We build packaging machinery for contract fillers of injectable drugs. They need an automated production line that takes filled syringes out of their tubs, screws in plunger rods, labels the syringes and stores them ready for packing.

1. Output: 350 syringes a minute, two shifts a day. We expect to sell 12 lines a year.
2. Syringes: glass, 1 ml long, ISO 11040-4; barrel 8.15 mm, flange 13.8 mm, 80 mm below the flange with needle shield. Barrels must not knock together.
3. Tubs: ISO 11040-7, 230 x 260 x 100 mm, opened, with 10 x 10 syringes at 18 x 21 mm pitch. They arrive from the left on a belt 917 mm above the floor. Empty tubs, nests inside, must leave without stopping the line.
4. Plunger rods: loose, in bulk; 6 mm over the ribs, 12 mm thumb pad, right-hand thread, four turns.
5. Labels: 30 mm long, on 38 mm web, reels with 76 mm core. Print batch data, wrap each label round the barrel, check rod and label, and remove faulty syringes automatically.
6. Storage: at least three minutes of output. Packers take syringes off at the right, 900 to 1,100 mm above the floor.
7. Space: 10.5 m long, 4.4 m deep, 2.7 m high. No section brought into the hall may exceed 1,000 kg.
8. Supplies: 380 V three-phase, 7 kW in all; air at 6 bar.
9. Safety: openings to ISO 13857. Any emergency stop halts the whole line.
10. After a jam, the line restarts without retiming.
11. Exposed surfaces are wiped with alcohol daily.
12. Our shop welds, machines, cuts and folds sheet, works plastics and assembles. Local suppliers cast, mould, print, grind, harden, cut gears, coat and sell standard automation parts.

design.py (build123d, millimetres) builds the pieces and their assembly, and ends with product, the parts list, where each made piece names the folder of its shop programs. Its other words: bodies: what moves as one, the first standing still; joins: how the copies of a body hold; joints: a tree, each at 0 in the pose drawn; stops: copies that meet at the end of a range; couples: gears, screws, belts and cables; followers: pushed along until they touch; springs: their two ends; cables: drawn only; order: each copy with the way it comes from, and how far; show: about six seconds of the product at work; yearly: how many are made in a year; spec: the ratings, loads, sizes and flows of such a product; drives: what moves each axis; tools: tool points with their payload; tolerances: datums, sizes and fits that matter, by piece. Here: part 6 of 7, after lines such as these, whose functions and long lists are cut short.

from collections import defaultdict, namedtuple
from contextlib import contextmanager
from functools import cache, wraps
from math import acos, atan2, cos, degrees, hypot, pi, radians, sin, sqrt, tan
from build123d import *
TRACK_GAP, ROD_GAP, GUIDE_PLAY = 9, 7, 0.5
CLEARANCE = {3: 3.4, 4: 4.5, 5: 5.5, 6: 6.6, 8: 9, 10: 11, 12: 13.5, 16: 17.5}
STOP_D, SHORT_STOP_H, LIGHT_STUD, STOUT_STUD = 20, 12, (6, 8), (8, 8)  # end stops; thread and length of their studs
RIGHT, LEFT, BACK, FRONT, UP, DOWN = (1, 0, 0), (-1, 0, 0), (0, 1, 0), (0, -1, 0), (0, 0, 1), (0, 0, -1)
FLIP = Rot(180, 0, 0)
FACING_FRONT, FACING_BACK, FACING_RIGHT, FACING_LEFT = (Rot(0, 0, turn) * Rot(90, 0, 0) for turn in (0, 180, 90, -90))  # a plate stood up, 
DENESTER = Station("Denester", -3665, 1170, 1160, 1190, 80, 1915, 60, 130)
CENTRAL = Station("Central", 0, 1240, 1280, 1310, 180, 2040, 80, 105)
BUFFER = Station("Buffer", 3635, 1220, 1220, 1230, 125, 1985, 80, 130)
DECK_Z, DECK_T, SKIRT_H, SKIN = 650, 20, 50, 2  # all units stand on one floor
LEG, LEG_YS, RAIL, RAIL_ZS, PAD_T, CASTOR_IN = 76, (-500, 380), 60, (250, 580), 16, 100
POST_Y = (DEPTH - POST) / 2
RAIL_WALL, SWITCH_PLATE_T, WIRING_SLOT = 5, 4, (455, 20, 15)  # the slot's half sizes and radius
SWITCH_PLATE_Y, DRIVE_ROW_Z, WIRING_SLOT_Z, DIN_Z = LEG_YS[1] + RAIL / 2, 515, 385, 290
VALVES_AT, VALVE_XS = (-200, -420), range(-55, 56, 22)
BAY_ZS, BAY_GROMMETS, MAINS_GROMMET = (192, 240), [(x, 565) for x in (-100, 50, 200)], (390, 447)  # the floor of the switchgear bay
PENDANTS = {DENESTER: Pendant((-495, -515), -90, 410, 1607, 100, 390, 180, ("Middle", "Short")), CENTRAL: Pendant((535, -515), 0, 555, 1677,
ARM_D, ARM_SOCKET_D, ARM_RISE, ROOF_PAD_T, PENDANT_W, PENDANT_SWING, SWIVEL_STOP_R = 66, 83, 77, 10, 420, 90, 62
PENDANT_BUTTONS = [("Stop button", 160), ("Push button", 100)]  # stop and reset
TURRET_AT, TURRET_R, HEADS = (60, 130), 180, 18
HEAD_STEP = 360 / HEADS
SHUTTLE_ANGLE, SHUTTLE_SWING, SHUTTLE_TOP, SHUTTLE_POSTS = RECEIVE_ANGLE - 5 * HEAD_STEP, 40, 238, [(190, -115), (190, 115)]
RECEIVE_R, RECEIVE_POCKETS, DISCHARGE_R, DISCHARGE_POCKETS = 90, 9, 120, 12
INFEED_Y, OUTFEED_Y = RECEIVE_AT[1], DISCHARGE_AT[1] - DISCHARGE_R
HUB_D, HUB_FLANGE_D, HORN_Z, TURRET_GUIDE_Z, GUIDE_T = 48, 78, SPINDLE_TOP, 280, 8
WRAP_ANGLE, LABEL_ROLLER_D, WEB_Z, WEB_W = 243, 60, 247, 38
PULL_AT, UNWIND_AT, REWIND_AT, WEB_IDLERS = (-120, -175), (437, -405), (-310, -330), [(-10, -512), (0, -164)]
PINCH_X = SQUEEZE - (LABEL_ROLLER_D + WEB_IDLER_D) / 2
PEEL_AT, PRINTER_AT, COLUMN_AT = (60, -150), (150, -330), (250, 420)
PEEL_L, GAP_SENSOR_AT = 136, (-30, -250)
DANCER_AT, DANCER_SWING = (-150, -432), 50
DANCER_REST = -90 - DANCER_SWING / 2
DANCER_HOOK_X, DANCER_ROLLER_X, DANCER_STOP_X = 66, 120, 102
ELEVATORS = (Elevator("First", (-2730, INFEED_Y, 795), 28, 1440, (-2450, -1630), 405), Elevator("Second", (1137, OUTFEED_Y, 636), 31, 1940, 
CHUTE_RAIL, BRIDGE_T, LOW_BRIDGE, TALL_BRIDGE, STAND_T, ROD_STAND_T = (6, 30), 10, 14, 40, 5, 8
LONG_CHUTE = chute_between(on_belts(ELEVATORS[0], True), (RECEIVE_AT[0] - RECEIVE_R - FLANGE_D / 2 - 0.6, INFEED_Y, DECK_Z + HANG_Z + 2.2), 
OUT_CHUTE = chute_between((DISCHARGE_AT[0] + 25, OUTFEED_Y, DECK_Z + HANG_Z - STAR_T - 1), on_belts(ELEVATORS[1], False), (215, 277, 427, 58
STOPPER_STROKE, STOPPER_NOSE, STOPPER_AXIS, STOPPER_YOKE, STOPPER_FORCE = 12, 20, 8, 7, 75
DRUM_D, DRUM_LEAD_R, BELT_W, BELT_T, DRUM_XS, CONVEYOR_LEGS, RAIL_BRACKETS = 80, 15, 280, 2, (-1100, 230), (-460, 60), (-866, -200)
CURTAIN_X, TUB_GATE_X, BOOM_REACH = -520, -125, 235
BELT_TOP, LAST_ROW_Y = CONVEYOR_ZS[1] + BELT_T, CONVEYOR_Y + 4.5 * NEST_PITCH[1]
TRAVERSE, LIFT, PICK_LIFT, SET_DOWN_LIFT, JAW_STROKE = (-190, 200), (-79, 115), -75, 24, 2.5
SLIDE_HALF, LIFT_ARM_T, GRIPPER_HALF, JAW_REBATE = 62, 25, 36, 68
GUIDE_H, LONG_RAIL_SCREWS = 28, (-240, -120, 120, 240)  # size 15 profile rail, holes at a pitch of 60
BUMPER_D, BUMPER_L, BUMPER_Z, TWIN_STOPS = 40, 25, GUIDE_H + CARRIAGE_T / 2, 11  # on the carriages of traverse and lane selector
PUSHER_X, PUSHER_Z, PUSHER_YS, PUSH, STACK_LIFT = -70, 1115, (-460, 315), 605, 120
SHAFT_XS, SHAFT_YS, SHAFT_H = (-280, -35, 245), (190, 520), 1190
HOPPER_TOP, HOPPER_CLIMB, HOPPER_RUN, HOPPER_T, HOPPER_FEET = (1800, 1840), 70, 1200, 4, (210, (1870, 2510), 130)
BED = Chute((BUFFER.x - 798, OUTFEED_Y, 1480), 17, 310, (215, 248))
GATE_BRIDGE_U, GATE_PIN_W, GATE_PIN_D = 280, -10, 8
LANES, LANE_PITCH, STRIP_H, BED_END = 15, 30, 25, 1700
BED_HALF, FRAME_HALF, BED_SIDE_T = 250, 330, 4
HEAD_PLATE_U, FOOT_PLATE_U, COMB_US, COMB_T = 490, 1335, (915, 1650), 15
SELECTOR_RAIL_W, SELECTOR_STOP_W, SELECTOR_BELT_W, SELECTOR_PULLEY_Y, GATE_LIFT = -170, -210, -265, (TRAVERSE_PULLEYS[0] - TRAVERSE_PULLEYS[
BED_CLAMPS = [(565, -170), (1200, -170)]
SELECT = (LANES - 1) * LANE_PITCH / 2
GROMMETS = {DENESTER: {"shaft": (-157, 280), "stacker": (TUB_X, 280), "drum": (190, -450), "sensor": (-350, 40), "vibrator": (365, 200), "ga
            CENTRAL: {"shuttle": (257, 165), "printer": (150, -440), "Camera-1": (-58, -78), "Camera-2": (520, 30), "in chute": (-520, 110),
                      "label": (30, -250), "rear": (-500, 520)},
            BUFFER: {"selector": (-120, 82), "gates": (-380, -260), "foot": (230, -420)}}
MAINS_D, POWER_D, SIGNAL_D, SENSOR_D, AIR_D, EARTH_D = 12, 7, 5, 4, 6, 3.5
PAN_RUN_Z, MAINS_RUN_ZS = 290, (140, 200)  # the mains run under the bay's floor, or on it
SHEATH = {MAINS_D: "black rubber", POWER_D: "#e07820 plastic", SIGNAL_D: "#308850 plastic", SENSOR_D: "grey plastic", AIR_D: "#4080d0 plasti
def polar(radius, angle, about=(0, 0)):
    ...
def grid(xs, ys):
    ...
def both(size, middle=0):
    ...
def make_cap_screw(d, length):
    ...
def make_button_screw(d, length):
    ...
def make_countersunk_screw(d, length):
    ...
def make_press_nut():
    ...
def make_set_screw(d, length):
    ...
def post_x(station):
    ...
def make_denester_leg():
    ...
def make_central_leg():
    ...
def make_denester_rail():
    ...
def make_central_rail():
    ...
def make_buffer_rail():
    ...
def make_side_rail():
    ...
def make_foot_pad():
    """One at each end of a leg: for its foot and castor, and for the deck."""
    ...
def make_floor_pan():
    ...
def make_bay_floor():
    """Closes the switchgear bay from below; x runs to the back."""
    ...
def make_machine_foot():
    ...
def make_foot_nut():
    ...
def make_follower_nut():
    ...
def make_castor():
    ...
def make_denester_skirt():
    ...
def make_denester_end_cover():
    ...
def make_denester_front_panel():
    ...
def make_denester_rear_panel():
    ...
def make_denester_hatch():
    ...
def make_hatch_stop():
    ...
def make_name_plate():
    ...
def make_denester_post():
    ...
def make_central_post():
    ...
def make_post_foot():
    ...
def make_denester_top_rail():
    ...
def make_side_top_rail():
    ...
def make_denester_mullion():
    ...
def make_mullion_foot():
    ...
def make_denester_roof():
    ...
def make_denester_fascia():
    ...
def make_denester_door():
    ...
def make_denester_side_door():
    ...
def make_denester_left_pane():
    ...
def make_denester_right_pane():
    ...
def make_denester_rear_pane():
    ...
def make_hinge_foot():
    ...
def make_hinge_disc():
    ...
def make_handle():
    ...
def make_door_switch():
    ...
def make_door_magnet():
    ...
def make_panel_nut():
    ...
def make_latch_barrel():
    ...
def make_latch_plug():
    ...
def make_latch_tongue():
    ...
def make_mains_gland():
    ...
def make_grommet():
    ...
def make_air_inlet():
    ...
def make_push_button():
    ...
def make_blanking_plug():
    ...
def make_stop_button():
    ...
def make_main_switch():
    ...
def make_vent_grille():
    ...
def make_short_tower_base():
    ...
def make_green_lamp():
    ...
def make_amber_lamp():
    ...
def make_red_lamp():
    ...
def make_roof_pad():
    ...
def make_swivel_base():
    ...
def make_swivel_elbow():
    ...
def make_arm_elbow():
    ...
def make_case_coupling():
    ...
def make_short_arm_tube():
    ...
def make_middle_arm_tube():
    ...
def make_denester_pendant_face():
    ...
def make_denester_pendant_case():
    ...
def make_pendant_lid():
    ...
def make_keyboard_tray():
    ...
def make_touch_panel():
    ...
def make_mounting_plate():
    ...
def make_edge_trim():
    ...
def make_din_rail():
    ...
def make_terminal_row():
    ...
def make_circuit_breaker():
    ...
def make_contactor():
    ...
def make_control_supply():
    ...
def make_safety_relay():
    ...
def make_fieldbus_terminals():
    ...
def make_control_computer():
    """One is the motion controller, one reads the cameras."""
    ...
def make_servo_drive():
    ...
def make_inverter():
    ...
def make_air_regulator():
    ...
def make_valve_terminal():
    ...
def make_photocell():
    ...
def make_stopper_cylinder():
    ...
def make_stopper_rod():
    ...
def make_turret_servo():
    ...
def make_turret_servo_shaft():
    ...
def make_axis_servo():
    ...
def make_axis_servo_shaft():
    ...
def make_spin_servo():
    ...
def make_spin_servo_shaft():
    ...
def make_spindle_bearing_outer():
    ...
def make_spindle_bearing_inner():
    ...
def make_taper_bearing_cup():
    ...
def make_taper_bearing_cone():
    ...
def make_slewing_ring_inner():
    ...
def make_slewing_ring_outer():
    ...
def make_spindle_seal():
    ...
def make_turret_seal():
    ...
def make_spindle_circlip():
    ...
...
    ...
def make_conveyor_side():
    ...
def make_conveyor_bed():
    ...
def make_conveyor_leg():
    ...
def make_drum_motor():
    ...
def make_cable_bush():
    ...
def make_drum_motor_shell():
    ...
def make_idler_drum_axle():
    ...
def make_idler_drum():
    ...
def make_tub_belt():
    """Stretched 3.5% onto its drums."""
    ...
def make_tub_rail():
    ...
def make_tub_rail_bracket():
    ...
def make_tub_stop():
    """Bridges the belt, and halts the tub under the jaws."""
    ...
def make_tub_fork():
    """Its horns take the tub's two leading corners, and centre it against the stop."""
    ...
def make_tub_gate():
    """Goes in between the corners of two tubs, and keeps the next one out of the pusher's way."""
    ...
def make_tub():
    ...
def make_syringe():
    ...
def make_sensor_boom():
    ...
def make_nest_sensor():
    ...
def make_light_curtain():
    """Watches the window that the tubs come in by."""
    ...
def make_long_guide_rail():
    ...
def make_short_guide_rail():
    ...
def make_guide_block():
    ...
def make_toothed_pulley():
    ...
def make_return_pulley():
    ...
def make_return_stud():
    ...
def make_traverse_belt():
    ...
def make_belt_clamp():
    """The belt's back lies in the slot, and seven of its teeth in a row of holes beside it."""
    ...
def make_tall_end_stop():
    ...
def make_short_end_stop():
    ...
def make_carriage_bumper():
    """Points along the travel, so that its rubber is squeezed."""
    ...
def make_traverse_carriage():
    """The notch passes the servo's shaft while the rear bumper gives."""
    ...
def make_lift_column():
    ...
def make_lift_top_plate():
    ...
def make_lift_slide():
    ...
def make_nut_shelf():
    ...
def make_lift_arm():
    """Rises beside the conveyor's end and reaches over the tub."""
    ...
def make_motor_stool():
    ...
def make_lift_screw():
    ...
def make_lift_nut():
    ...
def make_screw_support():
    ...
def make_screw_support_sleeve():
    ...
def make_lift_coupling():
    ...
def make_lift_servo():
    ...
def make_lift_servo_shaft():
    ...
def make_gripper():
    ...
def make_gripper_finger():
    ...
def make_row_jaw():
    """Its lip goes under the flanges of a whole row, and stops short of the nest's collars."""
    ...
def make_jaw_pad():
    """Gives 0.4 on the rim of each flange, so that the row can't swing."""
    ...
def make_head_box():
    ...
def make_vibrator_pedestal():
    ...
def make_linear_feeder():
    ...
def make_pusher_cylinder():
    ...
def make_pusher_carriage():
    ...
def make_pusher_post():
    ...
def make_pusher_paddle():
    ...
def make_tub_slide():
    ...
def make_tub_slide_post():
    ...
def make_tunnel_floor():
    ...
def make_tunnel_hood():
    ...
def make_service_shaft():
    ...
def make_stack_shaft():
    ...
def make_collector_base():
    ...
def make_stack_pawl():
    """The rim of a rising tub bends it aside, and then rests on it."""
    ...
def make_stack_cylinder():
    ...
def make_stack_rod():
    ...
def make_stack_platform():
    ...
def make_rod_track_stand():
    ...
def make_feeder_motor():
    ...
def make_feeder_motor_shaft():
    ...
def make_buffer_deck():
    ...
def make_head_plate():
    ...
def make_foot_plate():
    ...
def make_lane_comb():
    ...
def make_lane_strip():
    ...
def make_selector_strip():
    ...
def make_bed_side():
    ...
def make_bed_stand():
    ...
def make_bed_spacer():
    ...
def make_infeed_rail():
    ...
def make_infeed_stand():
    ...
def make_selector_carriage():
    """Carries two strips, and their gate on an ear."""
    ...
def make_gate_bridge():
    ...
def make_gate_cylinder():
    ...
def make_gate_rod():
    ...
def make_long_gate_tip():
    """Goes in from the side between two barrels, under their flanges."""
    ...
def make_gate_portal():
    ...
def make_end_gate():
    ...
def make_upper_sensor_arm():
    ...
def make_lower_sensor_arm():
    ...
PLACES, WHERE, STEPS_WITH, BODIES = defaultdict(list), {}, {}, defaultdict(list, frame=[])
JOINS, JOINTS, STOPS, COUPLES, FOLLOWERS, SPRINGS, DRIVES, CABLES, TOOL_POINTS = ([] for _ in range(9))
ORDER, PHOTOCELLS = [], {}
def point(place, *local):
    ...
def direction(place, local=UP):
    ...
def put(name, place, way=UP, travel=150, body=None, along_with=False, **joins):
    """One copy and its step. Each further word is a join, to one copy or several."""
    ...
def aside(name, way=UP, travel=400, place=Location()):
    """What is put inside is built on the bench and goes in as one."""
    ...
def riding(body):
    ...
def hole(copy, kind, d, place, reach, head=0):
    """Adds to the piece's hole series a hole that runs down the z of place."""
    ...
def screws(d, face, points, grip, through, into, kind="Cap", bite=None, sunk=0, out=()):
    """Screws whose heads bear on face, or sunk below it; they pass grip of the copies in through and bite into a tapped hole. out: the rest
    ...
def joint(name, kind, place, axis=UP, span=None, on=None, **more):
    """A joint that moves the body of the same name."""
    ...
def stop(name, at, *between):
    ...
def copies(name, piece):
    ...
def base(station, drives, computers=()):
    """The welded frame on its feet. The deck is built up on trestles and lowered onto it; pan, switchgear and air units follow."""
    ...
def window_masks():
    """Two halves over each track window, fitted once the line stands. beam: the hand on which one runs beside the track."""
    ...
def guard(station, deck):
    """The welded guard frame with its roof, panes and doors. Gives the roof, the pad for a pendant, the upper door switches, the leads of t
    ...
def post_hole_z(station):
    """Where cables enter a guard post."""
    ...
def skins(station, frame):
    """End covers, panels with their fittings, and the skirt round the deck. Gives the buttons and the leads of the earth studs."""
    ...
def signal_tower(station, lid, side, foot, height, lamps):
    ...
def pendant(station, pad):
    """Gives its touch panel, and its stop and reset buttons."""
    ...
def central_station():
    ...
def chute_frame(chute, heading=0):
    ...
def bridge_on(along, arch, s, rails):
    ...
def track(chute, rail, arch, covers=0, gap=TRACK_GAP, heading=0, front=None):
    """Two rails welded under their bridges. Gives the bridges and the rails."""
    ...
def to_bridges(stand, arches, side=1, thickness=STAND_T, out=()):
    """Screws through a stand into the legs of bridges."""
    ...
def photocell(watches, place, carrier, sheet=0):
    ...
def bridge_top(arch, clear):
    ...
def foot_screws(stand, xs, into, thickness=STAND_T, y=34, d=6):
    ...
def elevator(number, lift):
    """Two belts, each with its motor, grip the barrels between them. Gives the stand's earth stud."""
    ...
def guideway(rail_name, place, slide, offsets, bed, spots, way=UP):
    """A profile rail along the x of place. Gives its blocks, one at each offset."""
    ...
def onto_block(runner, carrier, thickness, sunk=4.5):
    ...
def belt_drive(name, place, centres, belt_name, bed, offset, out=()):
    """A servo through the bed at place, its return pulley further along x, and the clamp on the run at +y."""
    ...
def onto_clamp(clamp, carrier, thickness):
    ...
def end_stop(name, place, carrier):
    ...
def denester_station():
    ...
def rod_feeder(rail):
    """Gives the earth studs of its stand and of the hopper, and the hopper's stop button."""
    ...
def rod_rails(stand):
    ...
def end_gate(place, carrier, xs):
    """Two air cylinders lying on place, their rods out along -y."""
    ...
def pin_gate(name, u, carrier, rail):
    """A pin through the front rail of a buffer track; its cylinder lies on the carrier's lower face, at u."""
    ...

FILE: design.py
def buffer_station():
    with base(BUFFER, {"lane selector": "Servo drive", "elevator 2": "Inverter"}) as frame:
        bed, deck = chute_frame(BED), frame.deck
        strip_ys = [LANE_PITCH * (k - LANES / 2) for k in range(LANES + 1)]
        face = bed * Pos(HEAD_PLATE_U, 0, 0) * FACING_LEFT
        with aside("buffer bed", travel=900):
            across = [(HEAD_PLATE_U, DECK_T, "Head plate"), (COMB_US[0], COMB_T, "Lane comb"), (FOOT_PLATE_U, COMB_T, "Foot plate"), (COMB_US[1], COMB_T, "Lane comb")]
            plates = [put(name, bed * Pos(u, 0, 0) * FACING_RIGHT, along_with=k > 0) for k, (u, _, name) in enumerate(across)]
            head, stands, sides = plates[0], [], []
            portal = put("Gate portal", bed * Pos(BED_END - 2 - COMB_T, 0, 0) * FACING_RIGHT, along_with=True)
            joint("lane selector", "slide", face * Pos(0, SELECTOR_RAIL_W, 15), LEFT, both(SELECT))
            runner, = guideway("Long guide rail", face * Pos(0, SELECTOR_RAIL_W, 0), "lane selector", [0], head, LONG_RAIL_SCREWS)
            clamp = belt_drive("lane selector", face * Pos(-SELECTOR_PULLEY_Y, SELECTOR_BELT_W, 0), 2 * SELECTOR_PULLEY_Y, "Traverse belt", head, SELECTOR_PULLEY_Y, [(0, 0, 260), (-300, 0, 0)])
            for side, facing in ((-1, FACING_FRONT), (1, FACING_BACK)):
                outside = bed * Pos(0, side * (BED_HALF + BED_SIDE_T), 0) * facing
                sides.append(put("Bed side", bed * Pos(0, side * (BED_HALF + BED_SIDE_T / 2) + BED_SIDE_T / 2, 0) * FACING_FRONT, (0, 0, -side)))
                screws(5, outside, grid([-side * (u + t / 2) for u, t, _ in across], (-50, -135)), BED_SIDE_T, sides[-1], plates, "Button")
                screws(5, outside, [(-side * (BED_END - 2 - COMB_T / 2), -15)], BED_SIDE_T, sides[-1], portal, "Button")
                spacers = [put("Bed spacer", outside * Pos(-side * u, w, 0), along_with=k > 0) for k, (u, w) in enumerate(BED_CLAMPS)]
                screws(8, outside * Pos(0, 0, -BED_SIDE_T) * FLIP, [(-side * u, -w) for u, w in BED_CLAMPS], BED_SIDE_T, sides[-1], spacers)
                stands.append(put("Bed stand", Pos(BUFFER.x, OUTFEED_Y + side * (FRAME_HALF + 3) - 3, DECK_Z), (0, side, 0)))
                outside = bed * Pos(0, side * (FRAME_HALF + 6), 0) * facing
                screws(6, outside, [(-side * u, w) for u, ws in ((HEAD_PLATE_U + DECK_T / 2, (-340, -620)), (FOOT_PLATE_U + COMB_T / 2, (-388, -412))) for w in ws], 6, stands[-1], plates[::2], "Button")
                for (u, w), spacer in zip(BED_CLAMPS, spacers):
                    knob = WHERE[put("Hand knob", outside * Pos(-side * u, w, 0))]
                    hole(stands[-1], "clear", CLEARANCE[8], knob, 6)
                    hole(spacer, "tapped", 8, knob * Pos(0, 0, -6), 29)
            strips = [put("Lane strip", bed * Pos(HEAD_PLATE_U, y, -STRIP_H), [(0, 0, 2), (-40, 0, 0), (0, 0, 100)], along_with=k > 0) for k, y in enumerate(strip_ys)]
            for (u, t, _), under in zip(across, plates):
                screws(5, bed * Pos(u + t / 2, 0, 0), grid([0], strip_ys), STRIP_H, strips[0], under, "Countersunk")
            with riding("lane selector"):
                with aside("lane selector", travel=60, place=face):
                    carriage = put("Selector carriage", face * Pos(0, 0, GUIDE_H))
                    for y in both(-LANE_PITCH / 2):
                        strip = put("Selector strip", bed * Pos(BED.length + 2, y, -STRIP_H))
                        screws(5, bed * Pos(HEAD_PLATE_U - GUIDE_H - 15, y, 0), grid(both(8), [0]), STRIP_H, strip, carriage, "Countersunk")
                    pin_gate("selector gate", HEAD_PLATE_U - GUIDE_H, carriage, strip)  # holds a batch of eleven
                onto_block(runner, carriage, 30)
                onto_clamp(clamp, carriage, 30)
            for way, facing in ((-1, FACING_RIGHT), (1, FACING_LEFT)):
                edge = face * Pos(-way * (LANE_PITCH - TRACK_GAP / 2), SELECTOR_STOP_W, 0)
                with riding("lane selector"):
                    bumper = end_stop("Carriage bumper", edge * Pos(0, 0, BUMPER_Z) * facing, carriage)
                stop("lane selector", way * SELECT, bumper, end_stop("Tall end stop", edge * Pos(-way * (SELECT + BUMPER_L + STOP_D / 2), 0, 0), head))
            end_gate(bed * Pos(BED_END - 2, 0, 66) * FACING_RIGHT, portal, both(150))
            for name, u, tip in (("Upper sensor arm", HEAD_PLATE_U + 45, (172, 120)), ("Lower sensor arm", FOOT_PLATE_U - 30, (-122, 145))):
                outside = bed * Pos(u, -BED_HALF - BED_SIDE_T, 0) * FACING_FRONT
                arm = put(name, outside)
                screws(4, outside * Pos(0, 0, STAND_T), grid([0], (-25, -85)), STAND_T, arm, sides[0], "Button", bite=4)
                photocell(name, outside * Pos(*tip, 0) * Rot(0, 180, 0), arm)
        for stand in stands:
            foot_screws(stand, (-420, -60, 300), deck, 6, 38, 8)
        with aside("buffer infeed"):
            arches, rails = track(BED, "Infeed rail", "Tall bridge")
            arches.append(bridge_on(bed, "Gate bridge", GATE_BRIDGE_U, rails))
            stand = put("Infeed stand", Pos(BUFFER.x, OUTFEED_Y + bridge_half(), DECK_Z), BACK)
            to_bridges(stand, arches)
            photocell("infeed", bridge_top(arches[1], TALL_BRIDGE), arches[1])  # counts each batch, and times the gate
            pin_gate("infeed gate", GATE_BRIDGE_U + BRIDGE_T / 2, arches[2], rails[0])
        foot_screws(stand, (-584, -556), deck)
    return frame


def cable(d, *corners):
    """A cable or air tube through its corners, each a point or (body, point), with bends of 3.5 diameters."""
    bodies, points = zip(*((c[0], Vector(c[1])) if isinstance(c[0], str) else ("frame", Vector(c)) for c in corners))
    runs = [b - a for a, b in zip(points, points[1:])]
    through = [(bodies[0], points[0], runs[0])]
    for k, (before, after) in enumerate(zip(runs, runs[1:]), 1):
        back = min(3.5 * d * tan(radians(before.get_angle(after)) / 2) + 1, before.length * (0.95 if k == 1 else 0.48), after.length * (0.95 if k == len(runs) - 1 else 0.48))
        through += [(bodies[k], points[k] - before.normalized() * back, before), (bodies[k], points[k] + after.normalized() * back, after)]
    through.append((bodies[-1], points[-1], runs[-1]))
    CABLES.append({"d": d, "finish": SHEATH.get(d, "white plastic"), "through": [[body, [round(v, 1) for v in at], [round(v, 3) for v in run.normalized()]] for body, at, run in through]})


def on(copy, *spots, body=None):
    """Corners given in a copy's own coordinates."""
    return [(body, point(WHERE[copy], *spot)) if body else point(WHERE[copy], *spot) for spot in spots]


def sockets(copy, size, length, body=None):
    """Power and encoder lead of a servo motor."""
    return [(d, on(copy, (x, 0, -length), (x, 0, -length - 28), body=body)) for d, x in zip((POWER_D, SIGNAL_D), both(0.2 * size))]

class Loom:
    """The cables of one station: they lie on its floor pan and pass the slot of its mounting plate."""

    def __init__(self, station, frame):
        self.station, self.frame, self.count = station, frame, defaultdict(int)

    def at(self, *spots):
        return [point(self.frame.at, *spot) for spot in spots]

    def turn(self, name):
        self.count[name] += 1
        return self.count[name] - 1

    def grommet(self, name, z):
        k = self.turn(name)
        return self.at((*polar(8 * (k < 6), 60 * k, GROMMETS[self.station][name]), z))

    def terminal(self, device):
        """The device, the next free place on it and its edge, and the slot's height from its middle."""
        copy, k = self.frame.gear[device], self.turn((device, "terminal"))
        if copy.startswith(("Servo drive", "Inverter")):
            return copy, 10 * k - 5, -70, 45 + 30 * k, WIRING_SLOT_Z - DRIVE_ROW_Z
        return copy, 4 * (k % 6) - 10 if device == "Safety relay" else 8 * ((k + 1) // 2) * (-1) ** k, 45, 28 + 8 * (device == "Safety relay") * (k // 6), WIRING_SLOT_Z - DIN_Z

    def wire(self, d, device, *corners):
        """From the last corner straight down to the pan."""
        (x, y, _), (copy, place, edge, depth, slot) = corners[-1], self.terminal(device)
        z = PAN_RUN_Z + 5 * (self.turn("pan") % 3)
        in_line = len(corners) > 1 and corners[-2][:2] == [x, y]
        round_leg = [(self.station.x + (460 if x > self.station.x else -460), y, z)] if y < LEG_YS[0] else []
        cable(d, *corners[:-1 if in_line else None], (x, y, z), *round_leg, *on(copy, (place, slot + z - WIRING_SLOT_Z, -45), (place, slot, -45), (place, slot, depth), (place, edge, depth)))

    def in_bay(self, d, device, *corners):
        """From the last corner, which lies behind the mounting plate, onto the top of a device."""
        copy, place, edge, depth, _ = self.terminal(device)
        cable(d, *corners, *on(copy, (place, edge + 30, depth), (place, edge, depth)))

    def from_floor(self, d, device):
        """The corners from the floor, through a grommet of the switchgear bay, to a device."""
        k, (copy, place, edge, depth, slot) = self.turn("floor"), self.terminal(device)
        spot = polar(7.5, 72 * (k // 3), BAY_GROMMETS[k % 3])
        return self.at((*spot, d / 2), (*spot, WIRING_SLOT_Z)) + on(copy, (place, slot, depth), (place, edge, depth))

    def over_floor(self, d, device, *corners):
        """From the last corner down to the floor, and into the switchgear bay."""
        (x, y, _), rise = corners[-1], self.from_floor(d, device)
        cable(d, *corners, (x, y, d / 2), *[(x, rise[0][1], d / 2)] * (not rise[0][1] < y < HOPPER_TOP[0]), *rise)

    def air(self, *corners):
        k, (x, y, _) = self.turn("valves"), corners[-1]
        port = on(self.frame.gear["valves"], *((VALVE_XS[k // 2], reach, 7 + 10 * (k % 2)) for reach in (90, 40)))
        cable(AIR_D, *corners, (x, y, port[0][2]), *port)

    def down_post(self, d, device, *corners):
        """Under the side rail into the nearer front post."""
        side = 1 if corners[-1][0] > self.station.x else -1
        dx, dy = polar(6.5, 51 * self.turn(side))
        x, z = side * post_x(self.station) + dx, post_hole_z(self.station) + dy
        self.wire(d, device, *corners, *self.at((x, 95 - POST_Y, z), (x, -POST_Y - dy, z)))

    def jumper(self, d, first, second, depth, drop=30):
        ends = [on(copy, (x, edge, depth), (x, edge - drop, depth)) for copy, x in ((self.frame.gear[first], 8), (self.frame.gear[second], -8))
                for edge in [-70 if copy.startswith(("Servo drive", "Inverter")) else -45]]
        cable(d, *ends[0], *ends[1][::-1])

    def supplies(self, number):
        """Mains, earth, 24 V, drive bus and air."""
        gear, gland, inlet = self.frame.gear, f"Mains gland-{number}", f"Air inlet-{number}"
        run_z, depth = MAINS_RUN_ZS[self.station is CENTRAL], MAINS_GROMMET[1] - SWITCH_PLATE_Y - SWITCH_PLATE_T
        entry = on(gear["Terminal row"], (-20, run_z - DIN_Z, depth), (-20, -45, depth))
        cable(MAINS_D, *on(gland, (0, 0, 24), (0, 0, -60)), (*point(WHERE[gland], 0, 0, -70)[:2], run_z), *entry)
        for lead in self.frame.earths:
            self.in_bay(EARTH_D, "Terminal row", *lead)
        links = [(POWER_D, "Circuit breaker", "Contactor", 30), (POWER_D, "Circuit breaker", "Control supply", 45), (SIGNAL_D, "Control supply", "Safety relay", 20),
                 (SIGNAL_D, "Contactor", "Safety relay", 60), (SIGNAL_D, "Control supply", "Fieldbus terminals", 35), (SIGNAL_D, "Safety relay", "Fieldbus terminals", 48),
                 (SIGNAL_D, "Fieldbus terminals", "Motion controller", 25), (SIGNAL_D, "Motion controller", "Vision computer", 40)]
        for d, first, second, depth in links:
            if second in gear:
                self.jumper(d, first, second, depth)
        drives = [name for name, copy in gear.items() if copy.startswith(("Servo drive", "Inverter"))]
        for d, source, depth, z in ((POWER_D, "Contactor", 120, 410), (SIGNAL_D, "Fieldbus terminals", 105, 422), (SENSOR_D, "Safety relay", 92, 400)):
            cable(d, *on(gear[source], (0, 45, 48), (0, z - DIN_Z, 48)), *on(gear[drives[0]], (-8, z - DRIVE_ROW_Z, depth), (-8, -70, depth)))
            for first, second in zip(drives, drives[1:]):
                self.jumper(d, first, second, depth)
        inside = point(WHERE[inlet], 0, 0, -50)
        port = on(gear["regulator"], (0, 130, 103), (0, 25, 103))
        across = [(-440, inside[1], port[0][2]), (-440, 330, port[0][2]), (-440, 330, 308), (*port[0][:2], 308)] if inside[1] > 0 else [(inside[0], *port[0][1:])]
        cable(10, *on(inlet, (0, 0, 10)), inside, (*inside[:2], port[0][2]), *across, *port)
        cable(10, *on(gear["regulator"], (-25, 0, 103), (-70, 0, 103)), *on(gear["valves"], (0, -110, 12), (0, -40, 12)))
        self.wire(SIGNAL_D, "Fieldbus terminals", *on(gear["valves"], (64, 0, 52), (110, 0, 52)))
        self.wire(SENSOR_D, "Safety relay", *on(gear["regulator"], (25, 0, 103), (70, 0, 103)))

    def guard(self, switches, sill_leads, tower, buttons, studs, controls):
        for k, switch in enumerate(switches):
            self.down_post(SENSOR_D, "Safety relay", *on(switch, (0, -12, 22), (0, -95 if k % 2 else -40, 22)))
        for lead in sill_leads:
            (self.wire if lead[0][2] < DECK_Z + 50 else self.down_post)(SENSOR_D, "Safety relay", *lead)
        self.wire(SENSOR_D, "Fieldbus terminals", *on(tower, (0, 0, 55 if tower.startswith("Short") else 200)))
        for button in buttons:
            _, y, z = point(WHERE[button])
            lay = self.in_bay if y > 0 else self.wire if z < DECK_Z else self.down_post
            down = self.grommet("rear", z - 100) + self.grommet("rear", 420) if y > 0 and z > DECK_Z else on(button, (0, WIRING_SLOT_Z - z, -66)) * (y > 0)
            leads = {"Main": [(POWER_D, "Terminal row", -4), (POWER_D, "Circuit breaker", 4)], "Stop": [(SENSOR_D, "Safety relay", 0)]}
            for d, device, x in leads.get(button.split()[0], [(SENSOR_D, "Fieldbus terminals", 0)]):
                lay(d, device, *on(button, (x, 0, -38), (x, 0, -56 if d == SENSOR_D else -66)), *down)
        for lead in studs:
            (self.in_bay if lead[0][1] > 0 else self.wire)(EARTH_D, "Terminal row", *lead)
        if controls:
            size, body, (screen, knobs) = PENDANTS[self.station], self.station.name.lower() + " pendant", controls
            foot, arm = self.frame.at * Pos(*size.at, self.station.top) * Rot(0, 0, size.heading), ROOF_PAD_T + ARM_RISE
            safe = [(SENSOR_D, "Safety relay", y, on(knob, (0, 0, -38), (0, 0, -62), (-x, 260, -62))) for knob, (_, x), y in zip(knobs, PENDANT_BUTTONS, (-5, 0))]
            for d, device, y, start in [(SIGNAL_D, "Fieldbus terminals", 5, on(screen, (0, 113, -40))), *safe]:
                way = [(size.reach, size.top - self.station.top - 12), (size.reach, arm - 24), (size.reach - 24, arm), (24, arm), (0, arm - 24)]
                under = point(foot, 0, y, post_hole_z(self.station) - self.station.top)
                self.down_post(d, device, *((body, spot) for spot in start + [point(foot, x, y, z) for x, z in way]), under, [under[0], 110 - POST_Y, under[2]])


def drum_lead(motor):
    return on(motor, (DRUM_LEAD_R, 0, 0), (DRUM_LEAD_R, 0, -40))


def motor_of(name):
    return next(entry["by"][0] for entry in DRIVES if entry["joint"] == name)


def stopper_ports(name, side=-1, body=None):
    return [on(motor_of(name), (17 * side, y, STOPPER_AXIS), (45 * side, y, STOPPER_AXIS), body=body) for y in (10, 28)]


def earth_lead(stud):
    return point(stud, 0, 0, 2), point(stud, 0, 0, 30), point(stud, -60, 0, 50)


def denester_cables(loom):
    over = DECK_Z + SHAFT_H + 35
    for d, lead in sockets(motor_of("traverse"), 80, 237):
        loom.wire(d, "traverse", *lead)
    for k, (d, lead) in enumerate(sockets("Lift servo-1", 60, 142, "traverse")):
        loom.wire(d, "lift", *lead, *loom.at((300, -130 + 10 * k, over)), *loom.grommet("shaft", over))
    box = [on("Head box-1", (x, 125, 30), (x, 170, 30), body="lift") + loom.at((60 + x, -60, over)) for x in both(10)]
    loom.wire(SIGNAL_D, "Fieldbus terminals", *box[0], *loom.grommet("shaft", over))
    for z in (12, 28):
        loom.air(*loom.at((PUSHER_X - 18, PUSHER_YS[1] - 20, PUSHER_Z + z)), *loom.grommet("shaft", PUSHER_Z + z))
    for z in (30, 175):
        loom.air(*on("Stack cylinder-1", (0, -22, z)), *loom.grommet("stacker", DECK_Z + z))
    for lead in stopper_ports("tub gate"):
        loom.air(*lead, *loom.grommet("gate", lead[1][2]))
    for lead in stopper_ports("tub fork", 1):
        loom.air(lead[0], (lead[0][0], -450, lead[0][2]), (lead[0][0], -450, 840), *loom.grommet("drum", 740))
    loom.wire(SENSOR_D, "Fieldbus terminals", *on(PHOTOCELLS["tub"], (0, 7, 44), (0, 120, 44), (-100, 120, 44)), *loom.grommet("drum", 740))
    loom.wire(SENSOR_D, "Fieldbus terminals", *on(PHOTOCELLS["stack"], (0, 0, 56), (0, 0, 90)), *loom.grommet("stack", DECK_Z + SHAFT_H - 120))
    loom.air(*box[1], *loom.grommet("shaft", over))
    for x in (15, 35):
        cable(AIR_D, *on("Head box-1", (x, 60, 0), (x, 60, -LIFT_ARM_T - GRIPPER_HALF), (x, -5, -LIFT_ARM_T - GRIPPER_HALF), body="lift"))
    loom.wire(SENSOR_D, "Fieldbus terminals", *loom.at((PUSHER_X - 18, PUSHER_YS[1] - 45, PUSHER_Z + 20)), *loom.grommet("shaft", PUSHER_Z + 20))
    loom.wire(SENSOR_D, "Fieldbus terminals", *on("Stack cylinder-1", (-10, -22, 100)), *loom.grommet("stacker", DECK_Z + 100))
    loom.wire(POWER_D, "tub belt", *drum_lead("Drum motor-1"), *loom.grommet("drum", 780))
    loom.wire(SENSOR_D, "Fieldbus terminals", *on("Nest sensor-1", (60, 18, 25)), *loom.grommet("sensor", point(WHERE["Nest sensor-1"], 0, 0, 25)[2]))
    for k in (1, 2):
        z = DECK_Z + 40 + 12 * k
        loom.wire(SENSOR_D, "Safety relay", *on(f"Light curtain-{k}", (0, -70, 12), (0, z - BELT_TOP, 12)), *loom.at((CURTAIN_X, 60, z)), *loom.grommet("sensor", z))
    loom.wire(POWER_D, "Contactor", *on("Linear feeder-1", (0, 8, 40)), *loom.grommet("vibrator", point(WHERE["Linear feeder-1"], 0, 0, 40)[2]))


def central_cables(loom):
    geared = [(axis, 80, 237) for axis in ("receiving wheel", "discharge wheel", "shuttle", "label wrap", "label feed")]
    for axis, size, length in (("turret", 100, 307), *geared, ("backing rewind", 80, 292)):
        for d, lead in sockets(motor_of(axis), size, length):
            loom.wire(d, axis, *lead)
    for k in (1, 2, 3):
        for n, x in enumerate(both(8)):
            r, z = 160 + 12 * k + 6 * n, DECK_Z + 82 + 8 * k
            lead = on(f"Spin servo-{k}", (x, 0, -102), (x, 0, z - DECK_Z - SHUTTLE_TOP), body="shuttle")
            loom.wire(SIGNAL_D, f"spin roller {k}", *lead, ("shuttle", (*polar(r, SHUTTLE_ANGLE - 40, TURRET_AT), z)), *loom.grommet("shuttle", z))
    loom.wire(POWER_D, "Control supply", *on("Printer-1", (10, -68, 50)), *loom.grommet("printer", DECK_Z + 235))
    loom.wire(SIGNAL_D, "Motion controller", *on("Printer-1", (0, -68, 70)), *loom.grommet("printer", DECK_Z + 255))
    loom.air(*on("Printer-1", (-10, -68, 30)), *loom.grommet("printer", DECK_Z + 215))
    for camera in ("Camera-1", "Camera-2"):
        lead = on(camera, (24, 0, 46), (24, 0, 70))
        loom.wire(SIGNAL_D, "Vision computer", *lead, *loom.grommet(camera, lead[1][2]))
    for chute, way, grommet in ((LONG_CHUTE, [(380, 0, 106), (450, 0, 32), (960, 0, 32)], "in chute"), (OUT_CHUTE, [(395, 0, 132), (355, 0, 62), (270, 0, 62)], "out chute")):
        along = [point(chute_frame(chute), *spot) for spot in way]
        loom.wire(SENSOR_D, "Fieldbus terminals", *on(PHOTOCELLS[grommet], (0, 0, 56), (0, 0, 80)), *along, *loom.grommet(grommet, along[-1][2]))
    loom.wire(SENSOR_D, "Motion controller", *on("Gap sensor-1", (30, 0, 12)), *loom.grommet("label", DECK_Z + HORN_Z + 12))
    for lead in stopper_ports("reject gate"):
        loom.air(*lead, *loom.grommet("out chute", lead[1][2]))
    loom.wire(SENSOR_D, "Control supply", *on("Large filter fan-1", (0, 0, 31), (0, 0, -100)))
    loom.over_floor(POWER_D, "rod feeder", *on(motor_of("rod feeder"), (-16, 0, -292)))
    lead = drum_lead("Drum motor-2")
    loom.over_floor(POWER_D, "hopper belt", *lead, (lead[1][0] + 22, 2190, 650), (lead[1][0] + 22, 2190, 100), (lead[1][0] + 110, 2190, 60))


def buffer_cables(loom):
    bed, beside = chute_frame(BED), OUTFEED_Y - BED_HALF - 35
    for d, lead in sockets(motor_of("lane selector"), 80, 237):
        loom.wire(d, "lane selector", *lead, *loom.grommet("selector", 900))
    for x, lead in zip(both(-6), stopper_ports("selector gate", body="lane selector")):
        loom.air(*lead, ("lane selector", point(bed, 370, -65 + x, -110)), *loom.at((-520, OUTFEED_Y + x, 900)), *loom.grommet("gates", 860))
    for x, lead in zip(both(-6), stopper_ports("infeed gate")):
        loom.air(*lead, *loom.at((-550, -260 + x, 1250), (-550, -260 + x, 900)), *loom.grommet("gates", 860))
    for cylinder, x in (("Gate cylinder-1", -10.5), ("Gate cylinder-1", 3.5), ("Gate cylinder-2", -3.5), ("Gate cylinder-2", 10.5)):
        loom.air(*on(cylinder, (0, 40 + x, 0), (0, 40 + x, -45)), point(bed, BED_END - 150, -200, 70 + x), point(bed, FOOT_PLATE_U - 100, -200, 70 + x),
                 *loom.at((230 + x, beside, 1200), (230 + x, beside, 820)), *loom.grommet("foot", 740))
    loom.wire(SENSOR_D, "Fieldbus terminals", *on(PHOTOCELLS["infeed"], (0, 0, 56), (0, 0, 95)), *loom.at((-565, -260, 1480), (-565, -260, 900)), *loom.grommet("gates", 860))
    for cell in (PHOTOCELLS["Upper sensor arm"], PHOTOCELLS["Lower sensor arm"]):
        lead = on(cell, (0, 7, 44), (0, 48, 44), (0, 48, -20))
        loom.wire(SENSOR_D, "Fieldbus terminals", *lead, (lead[2][0] - 40, lead[2][1], 920), *loom.grommet("foot", 740))
    for fan in ("Filter fan-1", "Filter fan-2"):
        loom.wire(SENSOR_D, "Control supply", *on(fan, (0, 5, 39), (0, 5, -100)))


def elevator_cables(loom, number, lift):
    for motor in (f"Elevator motor-{2 * number - k}" for k in (0, 1)):
        lead = on(motor, (0, 0, -170), (0, 0, -270))
        loom.over_floor(POWER_D, f"elevator {number}", *lead, (lift.legs[0] - 48, lead[1][1], lead[1][2] - 40))


def link_cables(first, second):
    """The fieldbus and the two-channel stop chain, from one station to the next."""
    for device in ("Fieldbus terminals", "Safety relay"):
        cable(SIGNAL_D, *first.from_floor(SIGNAL_D, device)[::-1], *second.from_floor(SIGNAL_D, device))


def feeder_cables(loom, earths, button):
    for stud in earths:
        loom.over_floor(EARTH_D, "Terminal row", *earth_lead(stud), *[point(stud, -60, -70, 50)] * (direction(stud)[2] > 0.5))
    loom.over_floor(SENSOR_D, "Safety relay", *on(button, (0, 0, -38), (0, 0, -120)))
    loom.over_floor(SENSOR_D, "Fieldbus terminals", *on(PHOTOCELLS["bowl"], (0, 7, 44), (0, 310, 44)))
    loom.over_floor(SENSOR_D, "Fieldbus terminals", *on(PHOTOCELLS["rod track"], (0, 7, 44), (0, 60, 44)))


def label_web():
    (ax, ay), (bx, by), nose, pinch = *WEB_IDLERS, PEEL_AT[0] + PEEL_L + 1, (PULL_AT[0] + PINCH_X, PULL_AT[1])
    loop = [polar(13.8, angle, polar(DANCER_ROLLER_X, DANCER_REST, DANCER_AT)) for angle in range(255, 90, -30)]
    way = [polar(120.2, -90, UNWIND_AT), *loop, *(polar(13.8, angle, (ax, ay)) for angle in (285, 315, 345)), *(polar(13.8, angle, (bx, by)) for angle in (165, 135, 105)), (nose, PEEL_AT[1] - 0.3), (nose, PEEL_AT[1] + 3.3),
           *(polar(30.6, angle, PULL_AT) for angle in range(100, 180, 18)), *(polar(13.4, angle, pinch) for angle in (-15, -40, -65)), polar(120.2, 98, REWIND_AT)]
    cable(0.2, *(("dancer" if at in loop else "frame", (*at, DECK_Z + WEB_Z + WEB_W / 2)) for at in way))


def line():
    frames = {DENESTER: denester_station(), CENTRAL: central_station(), BUFFER: buffer_station()}
    towers = {DENESTER: (1, "Short tower base", 100, ("Green", "Amber", "Red")), CENTRAL: (-1, "Tall tower base", 290, ("Frosted",) * 3), BUFFER: (-1, "Tall tower base", 290, ("Green", "Amber", "Red"))}
    looms = []
    for number, (station, frame) in enumerate(frames.items(), 1):
        lid, pad, switches, sill_leads, on_panes = guard(station, frame.deck)
        buttons, studs = skins(station, frame)
        if station is CENTRAL:
            rod_rail = rod_rails("Rod track stand-1")
        looms.append(Loom(station, frame))
        looms[-1].supplies(number)
        looms[-1].guard(switches, sill_leads, signal_tower(station, lid, *towers[station]), buttons + on_panes, studs, pad and pendant(station, pad))
    feeder_cables(looms[1], *rod_feeder(rod_rail))
    for number, (lift, loom) in enumerate(zip(ELEVATORS, looms[::2]), 1):
        loom.over_floor(EARTH_D, "Terminal row", *earth_lead(elevator(number, lift)))
        elevator_cables(loom, number, lift)
    window_masks()
    for lay, loom in zip((denester_cables, central_cables, buffer_cables), looms):
        lay(loom)
    for pair in zip(looms, looms[1:]):
        link_cables(*pair)
    label_web()


def running(pitches, seconds, **strokes):
    turns = {"turret": HEAD_STEP, "receiving wheel": 360 / RECEIVE_POCKETS, "discharge wheel": 360 / DISCHARGE_POCKETS, "label wrap": -210, "label feed": 65, "backing rewind": 40, "rod feeder": 30, "hopper belt": 20, "tub belt": 45,
             **{f"spin roller {k}": -90 for k in (1, 2, 3)}, **{f"elevator {k} {side}": turn for k in (1, 2) for side, turn in (("rear", 60), ("front", -60))}}
    return {"move": {**{axis: turn * pitches for axis, turn in turns.items()}, **{axis.replace("_", " "): to for axis, to in strokes.items()}}, "seconds": seconds, "steady": True}


line()
SHOW = [running(1, 0.7, shuttle=HEAD_STEP, lift=PICK_LIFT, front_jaw=JAW_STROKE, rear_jaw=JAW_STROKE, stacker=STACK_LIFT, lane_selector=SELECT / 2, infeed_gate=STOPPER_STROKE),
        running(2, 0.7, shuttle=SHUTTLE_SWING, lift=LIFT[1], front_jaw=0, rear_jaw=0, stacker=0, lane_selector=SELECT, infeed_gate=0),
        running(3, 0.7, shuttle=0, traverse=round(INFEED_Y - LAST_ROW_Y), selector_gate=STOPPER_STROKE),
        running(5, 1.4, shuttle=SHUTTLE_SWING, lift=SET_DOWN_LIFT, reject_gate=STOPPER_STROKE, lane_selector=-SELECT, selector_gate=0),
        running(6, 0.7, shuttle=0, lift=LIFT[1], front_jaw=JAW_STROKE, rear_jaw=JAW_STROKE, lane_selector=0, reject_gate=0, tub_fork=STOPPER_STROKE),
        running(8, 1.4, shuttle=SHUTTLE_SWING, pusher=PUSH, tub=PUSH, end_gate=GATE_LIFT),
        running(9, 0.7, shuttle=0, pusher=0, tub_gate=STOPPER_STROKE, end_gate=0)]

if __name__ == "__main__":
    assembly = Compound(children=[
        *copies("Denester leg", make_denester_leg()),  # Denester leg
        *copies("Side rail", make_side_rail()),  # Side rail
        *copies("Denester rail", make_denester_rail()),  # Denester rail
        *copies("Foot pad", make_foot_pad()),  # Foot pad
        *copies("Foot nut", make_foot_nut()),  # Foot nut
        *copies("Machine foot", make_machine_foot()),  # Machine foot
        *copies("Castor", make_castor()),  # Castor
        *copies("Denester deck", make_denester_deck()),  # Denester deck
        *copies("Grommet", make_grommet()),  # Grommet
        *copies("Long guide rail", make_long_guide_rail()),  # Long guide rail
        *copies("Guide block", make_guide_block()),  # Guide block
        *copies("Cap screw M4x16", make_cap_screw(4, 16)),  # Cap screw M4x16
        *copies("Axis servo", make_axis_servo()),  # Axis servo
        *copies("Axis servo shaft", make_axis_servo_shaft()),  # Axis servo shaft
        *copies("Toothed pulley", make_toothed_pulley()),  # Toothed pulley
        *copies("Set screw M8x8", make_set_screw(8, 8)),  # Set screw M8x8
        *copies("Cap screw M6x25", make_cap_screw(6, 25)),  # Cap screw M6x25
        *copies("Return stud", make_return_stud()),  # Return stud
        *copies("Return pulley", make_return_pulley()),  # Return pulley
        *copies("Idler bearing outer", make_idler_bearing_outer()),  # Idler bearing outer
        *copies("Idler bearing inner", make_idler_bearing_inner()),  # Idler bearing inner
        *copies("Large washer", make_large_washer()),  # Large washer
        *copies("Button screw M6x16", make_button_screw(6, 16)),  # Button screw M6x16
        *copies("Traverse belt", make_traverse_belt()),  # Traverse belt
        *copies("Belt clamp", make_belt_clamp()),  # Belt clamp
        *copies("Lift column", make_lift_column()),  # Lift column
        *copies("Short guide rail", make_short_guide_rail()),  # Short guide rail
        *copies("Lift slide", make_lift_slide()),  # Lift slide
        *copies("Nut shelf", make_nut_shelf()),  # Nut shelf
        *copies("Cap screw M5x20", make_cap_screw(5, 20)),  # Cap screw M5x20
        *copies("Lift top plate", make_lift_top_plate()),  # Lift top plate
        *copies("Short end stop", make_short_end_stop()),  # Short end stop
        *copies("Screw support", make_screw_support()),  # Screw support
        *copies("Screw support sleeve", make_screw_support_sleeve()),  # Screw support sleeve
        *copies("Lift screw", make_lift_screw()),  # Lift screw
        *copies("Lift nut", make_lift_nut()),  # Lift nut
        *copies("Traverse carriage", make_traverse_carriage()),  # Traverse carriage
        *copies("Cap screw M8x35", make_cap_screw(8, 35)),  # Cap screw M8x35
        *copies("Lift coupling", make_lift_coupling()),  # Lift coupling
        *copies("Motor stool", make_motor_stool()),  # Motor stool
        *copies("Lift servo", make_lift_servo()),  # Lift servo
        *copies("Lift servo shaft", make_lift_servo_shaft()),  # Lift servo shaft
        *copies("Cap screw M5x90", make_cap_screw(5, 90)),  # Cap screw M5x90
        *copies("Tall end stop", make_tall_end_stop()),  # Tall end stop
        *copies("Carriage bumper", make_carriage_bumper()),  # Carriage bumper
        *copies("Conveyor bed", make_conveyor_bed()),  # Conveyor bed
        *copies("Drum motor", make_drum_motor()),  # Drum motor
        *copies("Drum motor shell", make_drum_motor_shell()),  # Drum motor shell
        *copies("Idler drum axle", make_idler_drum_axle()),  # Idler drum axle
        *copies("Idler drum", make_idler_drum()),  # Idler drum
        *copies("Tub belt", make_tub_belt()),  # Tub belt
        *copies("Conveyor side", make_conveyor_side()),  # Conveyor side
        *copies("Press nut", make_press_nut()),  # Press nut
        *copies("Button screw M4x12", make_button_screw(4, 12)),  # Button screw M4x12
        *copies("Cap screw M8x20", make_cap_screw(8, 20)),  # Cap screw M8x20
        *copies("Conveyor leg", make_conveyor_leg()),  # Conveyor leg
        *copies("Tub rail", make_tub_rail()),  # Tub rail
        *copies("Tub rail bracket", make_tub_rail_bracket()),  # Tub rail bracket
        *copies("Light curtain", make_light_curtain()),  # Light curtain
        *copies("Cap screw M4x30", make_cap_screw(4, 30)),  # Cap screw M4x30
        *copies("Cable bush", make_cable_bush()),  # Cable bush
        *copies("Tub stop", make_tub_stop()),  # Tub stop
        *copies("Stopper cylinder", make_stopper_cylinder()),  # Stopper cylinder
        *copies("Stopper rod", make_stopper_rod()),  # Stopper rod
        *copies("Tub gate", make_tub_gate()),  # Tub gate
        *copies("Gate shelf", make_gate_shelf()),  # Gate shelf
        *copies("Tub fork", make_tub_fork()),  # Tub fork
        *copies("Photocell", make_photocell()),  # Photocell
        *copies("Stack shaft", make_stack_shaft()),  # Stack shaft
        *copies("Collector base", make_collector_base()),  # Collector base
        *copies("Service shaft", make_service_shaft()),  # Service shaft
        *copies("Stack pawl", make_stack_pawl()),  # Stack pawl
        *copies("Stack cylinder", make_stack_cylinder()),  # Stack cylinder
        *copies("Stack rod", make_stack_rod()),  # Stack rod
        *copies("Stack platform", make_stack_platform()),  # Stack platform
        *copies("Countersunk screw M5x12", make_countersunk_screw(5, 12)),  # Countersunk screw M5x12
        *copies("Tub slide post", make_tub_slide_post()),  # Tub slide post
        *copies("Tub slide", make_tub_slide()),  # Tub slide
        *copies("Tunnel floor", make_tunnel_floor()),  # Tunnel floor
        *copies("Tunnel hood", make_tunnel_hood()),  # Tunnel hood
        *copies("Tub", make_tub()),  # Tub
        *copies("Pusher post", make_pusher_post()),  # Pusher post
        *copies("Pusher cylinder", make_pusher_cylinder()),  # Pusher cylinder
        *copies("Pusher carriage", make_pusher_carriage()),  # Pusher carriage
        *copies("Pusher paddle", make_pusher_paddle()),  # Pusher paddle
        *copies("Cap screw M6x40", make_cap_screw(6, 40)),  # Cap screw M6x40
        *copies("Gripper", make_gripper()),  # Gripper
        *copies("Gripper finger", make_gripper_finger()),  # Gripper finger
        *copies("Row jaw", make_row_jaw()),  # Row jaw
        *copies("Jaw pad", make_jaw_pad()),  # Jaw pad
        *copies("Lift arm", make_lift_arm()),  # Lift arm
        *copies("Head box", make_head_box()),  # Head box
        *copies("Dowel", make_dowel()),  # Dowel
        *copies("Cam column", make_cam_column()),  # Cam column
        *copies("Sensor boom", make_sensor_boom()),  # Sensor boom
        *copies("Nest sensor", make_nest_sensor()),  # Nest sensor
        *copies("Vibrator pedestal", make_vibrator_pedestal()),  # Vibrator pedestal
        *copies("Linear feeder", make_linear_feeder()),  # Linear feeder
        *copies("Pick rail", make_pick_rail()),  # Pick rail
        *copies("Low bridge", make_low_bridge()),  # Low bridge
        *copies("Pick rail stand", make_pick_rail_stand()),  # Pick rail stand
        *copies("Button screw M5x10", make_button_screw(5, 10)),  # Button screw M5x10
        *copies("First chute rail", make_first_chute_rail()),  # First chute rail
        *copies("Cover rod", make_cover_rod()),  # Cover rod
        *copies("First chute stand", make_first_chute_stand()),  # First chute stand
        *copies("Syringe", make_syringe()),  # Syringe
        *copies("Floor pan", make_floor_pan()),  # Floor pan
        *copies("Air regulator", make_air_regulator()),  # Air regulator
        *copies("Valve terminal", make_valve_terminal()),  # Valve terminal
        *copies("Mounting plate", make_mounting_plate()),  # Mounting plate
        *copies("Edge trim", make_edge_trim()),  # Edge trim
        *copies("Bay floor", make_bay_floor()),  # Bay floor
        *copies("Din rail", make_din_rail()),  # Din rail
        *copies("Terminal row", make_terminal_row()),  # Terminal row
        *copies("Circuit breaker", make_circuit_breaker()),  # Circuit breaker
        *copies("Contactor", make_contactor()),  # Contactor
        *copies("Control supply", make_control_supply()),  # Control supply
        *copies("Safety relay", make_safety_relay()),  # Safety relay
        *copies("Fieldbus terminals", make_fieldbus_terminals()),  # Fieldbus terminals
        *copies("Servo drive", make_servo_drive()),  # Servo drive
        *copies("Inverter", make_inverter()),  # Inverter
        *copies("Central leg", make_central_leg()),  # Central leg
        *copies("Central rail", make_central_rail()),  # Central rail
        *copies("Central deck", make_central_deck()),  # Central deck
        *copies("Turret housing", make_turret_housing()),  # Turret housing
        *copies("Turret spindle", make_turret_spindle()),  # Turret spindle
        *copies("Turret seal", make_turret_seal()),  # Turret seal
        *copies("Taper bearing cup", make_taper_bearing_cup()),  # Taper bearing cup
        *copies("Taper bearing cone", make_taper_bearing_cone()),  # Taper bearing cone
        *copies("Turret lock nut", make_turret_lock_nut()),  # Turret lock nut
        *copies("Overload clutch", make_overload_clutch()),  # Overload clutch
        *copies("Turret servo", make_turret_servo()),  # Turret servo
        *copies("Turret servo shaft", make_turret_servo_shaft()),  # Turret servo shaft
        *copies("Slewing ring inner", make_slewing_ring_inner()),  # Slewing ring inner
        *copies("Slewing ring outer", make_slewing_ring_outer()),  # Slewing ring outer
        *copies("Shuttle pinion", make_shuttle_pinion()),  # Shuttle pinion
        *copies("Shuttle gear", make_shuttle_gear()),  # Shuttle gear
        *copies("Shuttle plate", make_shuttle_plate()),  # Shuttle plate
        *copies("Spin servo", make_spin_servo()),  # Spin servo
        *copies("Spin servo shaft", make_spin_servo_shaft()),  # Spin servo shaft
        *copies("Spin roller", make_spin_roller()),  # Spin roller
        *copies("Set screw M3x5", make_set_screw(3, 5)),  # Set screw M3x5
        *copies("Shuttle post", make_shuttle_post()),  # Shuttle post
        *copies("Shuttle arm", make_shuttle_arm()),  # Shuttle arm
        *copies("Lifting cam", make_lifting_cam()),  # Lifting cam
        *copies("Spindle housing", make_spindle_housing()),  # Spindle housing
        *copies("Spindle", make_spindle()),  # Spindle
        *copies("Spindle seal", make_spindle_seal()),  # Spindle seal
        *copies("Spindle bearing outer", make_spindle_bearing_outer()),  # Spindle bearing outer
        *copies("Spindle bearing inner", make_spindle_bearing_inner()),  # Spindle bearing inner
        *copies("Spindle circlip", make_spindle_circlip()),  # Spindle circlip
        *copies("Spindle coupling", make_spindle_coupling()),  # Spindle coupling
        *copies("Roller core", make_roller_core()),  # Roller core
        *copies("Cap screw M8x55", make_cap_screw(8, 55)),  # Cap screw M8x55
        *copies("Roller sleeve", make_roller_sleeve()),  # Roller sleeve
        *copies("Unwind brake", make_unwind_brake()),  # Unwind brake
        *copies("Unwind brake shaft", make_unwind_brake_shaft()),  # Unwind brake shaft
        *copies("Reel hub", make_reel_hub()),  # Reel hub
        *copies("Reel disc", make_reel_disc()),  # Reel disc
        *copies("Label roll", make_label_roll()),  # Label roll
        *copies("Reel cap", make_reel_cap()),  # Reel cap
        *copies("Hub knob", make_hub_knob()),  # Hub knob
        *copies("Slip clutch", make_slip_clutch()),  # Slip clutch
        *copies("Feeder motor", make_feeder_motor()),  # Feeder motor
        *copies("Feeder motor shaft", make_feeder_motor_shaft()),  # Feeder motor shaft
        *copies("Web idler post", make_web_idler_post()),  # Web idler post
        *copies("Nose roller", make_nose_roller()),  # Nose roller
        *copies("Wrap belt", make_wrap_belt()),  # Wrap belt
        *copies("Horn post", make_horn_post()),  # Horn post
        *copies("Gap sensor", make_gap_sensor()),  # Gap sensor
        *copies("Pinch arm", make_pinch_arm()),  # Pinch arm
        *copies("Pinch pin", make_pinch_pin()),  # Pinch pin
        *copies("Web idler", make_web_idler()),  # Web idler
        *copies("Dancer arm", make_dancer_arm()),  # Dancer arm
        *copies("Dancer spring", make_dancer_spring()),  # Dancer spring
        *copies("Wheel clutch", make_wheel_clutch()),  # Wheel clutch
        *copies("Discharge hub", make_discharge_hub()),  # Discharge hub
        *copies("Discharge star", make_discharge_star()),  # Discharge star
        *copies("Button screw M5x16", make_button_screw(5, 16)),  # Button screw M5x16
        *copies("Backup roller", make_backup_roller()),  # Backup roller
        *copies("Turret guide post", make_turret_guide_post()),  # Turret guide post
        *copies("Turret guide", make_turret_guide()),  # Turret guide
        *copies("Turret carrier", make_turret_carrier()),  # Turret carrier
        *copies("Stem bush", make_stem_bush()),  # Stem bush
        *copies("Pocket ring", make_pocket_ring()),  # Pocket ring
        *copies("Chuck block", make_chuck_block()),  # Chuck block
        *copies("Outer stem", make_outer_stem()),  # Outer stem
        *copies("Inner stem", make_inner_stem()),  # Inner stem
        *copies("Pressure pin", make_pressure_pin()),  # Pressure pin
        *copies("Pressure weight", make_pressure_weight()),  # Pressure weight
        *copies("Leading finger", make_leading_finger()),  # Leading finger
        *copies("Long pivot", make_long_pivot()),  # Long pivot
        *copies("Cap screw M3x10", make_cap_screw(3, 10)),  # Cap screw M3x10
        *copies("Clamping spring", make_clamping_spring()),  # Clamping spring
        *copies("Trailing finger", make_trailing_finger()),  # Trailing finger
        *copies("Short pivot", make_short_pivot()),  # Short pivot
        *copies("Chuck lever", make_chuck_lever()),  # Chuck lever
        *copies("Cam follower", make_cam_follower()),  # Cam follower
        *copies("Follower nut", make_follower_nut()),  # Follower nut
        *copies("Eased spring", make_eased_spring()),  # Eased spring
        *copies("Opened spring", make_opened_spring()),  # Opened spring
        *copies("Cam pilot", make_cam_pilot()),  # Cam pilot
        *copies("Discharge horn", make_discharge_horn()),  # Discharge horn
        *copies("Peel plate", make_peel_plate()),  # Peel plate
        *copies("Printer post", make_printer_post()),  # Printer post
        *copies("Printer", make_printer()),  # Printer
        *copies("Guide post", make_guide_post()),  # Guide post
        *copies("Discharge guide", make_discharge_guide()),  # Discharge guide

        *copies("Barrel star", make_barrel_star()),  # Barrel star
        *copies("Receiving hub", make_receiving_hub()),  # Receiving hub
        *copies("Rod star", make_rod_star()),  # Rod star
        *copies("Long hub knob", make_long_hub_knob()),  # Long hub knob
        *copies("Barrel guide", make_barrel_guide()),  # Barrel guide
        *copies("Rod guide post", make_rod_guide_post()),  # Rod guide post
        *copies("Rod guide", make_rod_guide()),  # Rod guide
        *copies("Chuck cam", make_chuck_cam()),  # Chuck cam
        *copies("Cam bridge", make_cam_bridge()),  # Cam bridge
        *copies("Hand knob", make_hand_knob()),  # Hand knob
        *copies("Camera", make_camera()),  # Camera
        *copies("Long chute rail", make_long_chute_rail()),  # Long chute rail
        *copies("Long chute beam", make_long_chute_beam()),  # Long chute beam
        *copies("Long chute stand", make_long_chute_stand()),  # Long chute stand
        *copies("Out chute tail", make_out_chute_tail()),  # Out chute tail
        *copies("Tall bridge", make_tall_bridge()),  # Tall bridge
        *copies("Out chute rail", make_out_chute_rail()),  # Out chute rail
        *copies("Out chute head", make_out_chute_head()),  # Out chute head
        *copies("Reject gate", make_reject_gate()),  # Reject gate
        *copies("Out chute stand", make_out_chute_stand()),  # Out chute stand
        *copies("Reject bin", make_reject_bin()),  # Reject bin
        *copies("Rod track stand", make_rod_track_stand()),  # Rod track stand
        *copies("Control computer", make_control_computer()),  # Control computer
        *copies("Buffer rail", make_buffer_rail()),  # Buffer rail
        *copies("Buffer deck", make_buffer_deck()),  # Buffer deck
        *copies("Head plate", make_head_plate()),  # Head plate
        *copies("Lane comb", make_lane_comb()),  # Lane comb
        *copies("Foot plate", make_foot_plate()),  # Foot plate
        *copies("Gate portal", make_gate_portal()),  # Gate portal
        *copies("Bed side", make_bed_side()),  # Bed side
        *copies("Bed spacer", make_bed_spacer()),  # Bed spacer
        *copies("Bed stand", make_bed_stand()),  # Bed stand
        *copies("Lane strip", make_lane_strip()),  # Lane strip
        *copies("Countersunk screw M5x35", make_countersunk_screw(5, 35)),  # Countersunk screw M5x35
        *copies("Selector carriage", make_selector_carriage()),  # Selector carriage
        *copies("Selector strip", make_selector_strip()),  # Selector strip
        *copies("Long gate tip", make_long_gate_tip()),  # Long gate tip
        *copies("Gate cylinder", make_gate_cylinder()),  # Gate cylinder
        *copies("Gate rod", make_gate_rod()),  # Gate rod
        *copies("End gate", make_end_gate()),  # End gate
        *copies("Upper sensor arm", make_upper_sensor_arm()),  # Upper sensor arm
        *copies("Lower sensor arm", make_lower_sensor_arm()),  # Lower sensor arm
        *copies("Infeed rail", make_infeed_rail()),  # Infeed rail
        *copies("Gate bridge", make_gate_bridge()),  # Gate bridge
        *copies("Infeed stand", make_infeed_stand()),  # Infeed stand
        *copies("Denester post", make_denester_post()),  # Denester post
        *copies("Side top rail", make_side_top_rail()),  # Side top rail
        *copies("Denester top rail", make_denester_top_rail()),  # Denester top rail
        *copies("Post foot", make_post_foot()),  # Post foot
        *copies("Denester mullion", make_denester_mullion()),  # Denester mullion
        *copies("Mullion foot", make_mullion_foot()),  # Mullion foot
        *copies("Denester roof", make_denester_roof()),  # Denester roof
        *copies("Denester fascia", make_denester_fascia()),  # Denester fascia
        *copies("Roof pad", make_roof_pad()),  # Roof pad
        *copies("Denester rear pane", make_denester_rear_pane()),  # Denester rear pane
        *copies("Denester left pane", make_denester_left_pane()),  # Denester left pane
        *copies("Door switch", make_door_switch()),  # Door switch
        *copies("Cap screw M4x50", make_cap_screw(4, 50)),  # Cap screw M4x50
        *copies("Denester side door", make_denester_side_door()),  # Denester side door
        *copies("Door magnet", make_door_magnet()),  # Door magnet
        *copies("Handle", make_handle()),  # Handle
        *copies("Hinge foot", make_hinge_foot()),  # Hinge foot
        *copies("Hinge disc", make_hinge_disc()),  # Hinge disc
        *copies("Denester door", make_denester_door()),  # Denester door
        *copies("Denester right pane", make_denester_right_pane()),  # Denester right pane
        *copies("Denester end cover", make_denester_end_cover()),  # Denester end cover
        *copies("Blanking plug", make_blanking_plug()),  # Blanking plug
        *copies("Panel nut", make_panel_nut()),  # Panel nut
        *copies("Main switch", make_main_switch()),  # Main switch
        *copies("Denester front panel", make_denester_front_panel()),  # Denester front panel
        *copies("Mains gland", make_mains_gland()),  # Mains gland
        *copies("Air inlet", make_air_inlet()),  # Air inlet
        *copies("Vent grille", make_vent_grille()),  # Vent grille
        *copies("Push button", make_push_button()),  # Push button
        *copies("Hatch stop", make_hatch_stop()),  # Hatch stop
        *copies("Denester hatch", make_denester_hatch()),  # Denester hatch
        *copies("Latch barrel", make_latch_barrel()),  # Latch barrel
        *copies("Latch plug", make_latch_plug()),  # Latch plug
        *copies("Latch tongue", make_latch_tongue()),  # Latch tongue
        *copies("Name plate", make_name_plate()),  # Name plate
        *copies("Denester skirt", make_denester_skirt()),  # Denester skirt
        *copies("Denester rear panel", make_denester_rear_panel()),  # Denester rear panel
        *copies("Short tower base", make_short_tower_base()),  # Short tower base
        *copies("Green lamp", make_green_lamp()),  # Green lamp
        *copies("Amber lamp", make_amber_lamp()),  # Amber lamp
        *copies("Red lamp", make_red_lamp()),  # Red lamp
        *copies("Swivel base", make_swivel_base()),  # Swivel base
        *copies("Swivel elbow", make_swivel_elbow()),  # Swivel elbow
        *copies("Middle arm tube", make_middle_arm_tube()),  # Middle arm tube
        *copies("Arm elbow", make_arm_elbow()),  # Arm elbow
        *copies("Short arm tube", make_short_arm_tube()),  # Short arm tube
        *copies("Denester pendant face", make_denester_pendant_face()),  # Denester pendant face
        *copies("Denester pendant case", make_denester_pendant_case()),  # Denester pendant case
        *copies("Keyboard tray", make_keyboard_tray()),  # Keyboard tray
        *copies("Case coupling", make_case_coupling()),  # Case coupling
        *copies("Stop button", make_stop_button()),  # Stop button
        *copies("Touch panel", make_touch_panel()),  # Touch panel
        *copies("Pendant lid", make_pendant_lid()),  # Pendant lid
        *copies("Central post", make_central_post()),  # Central post
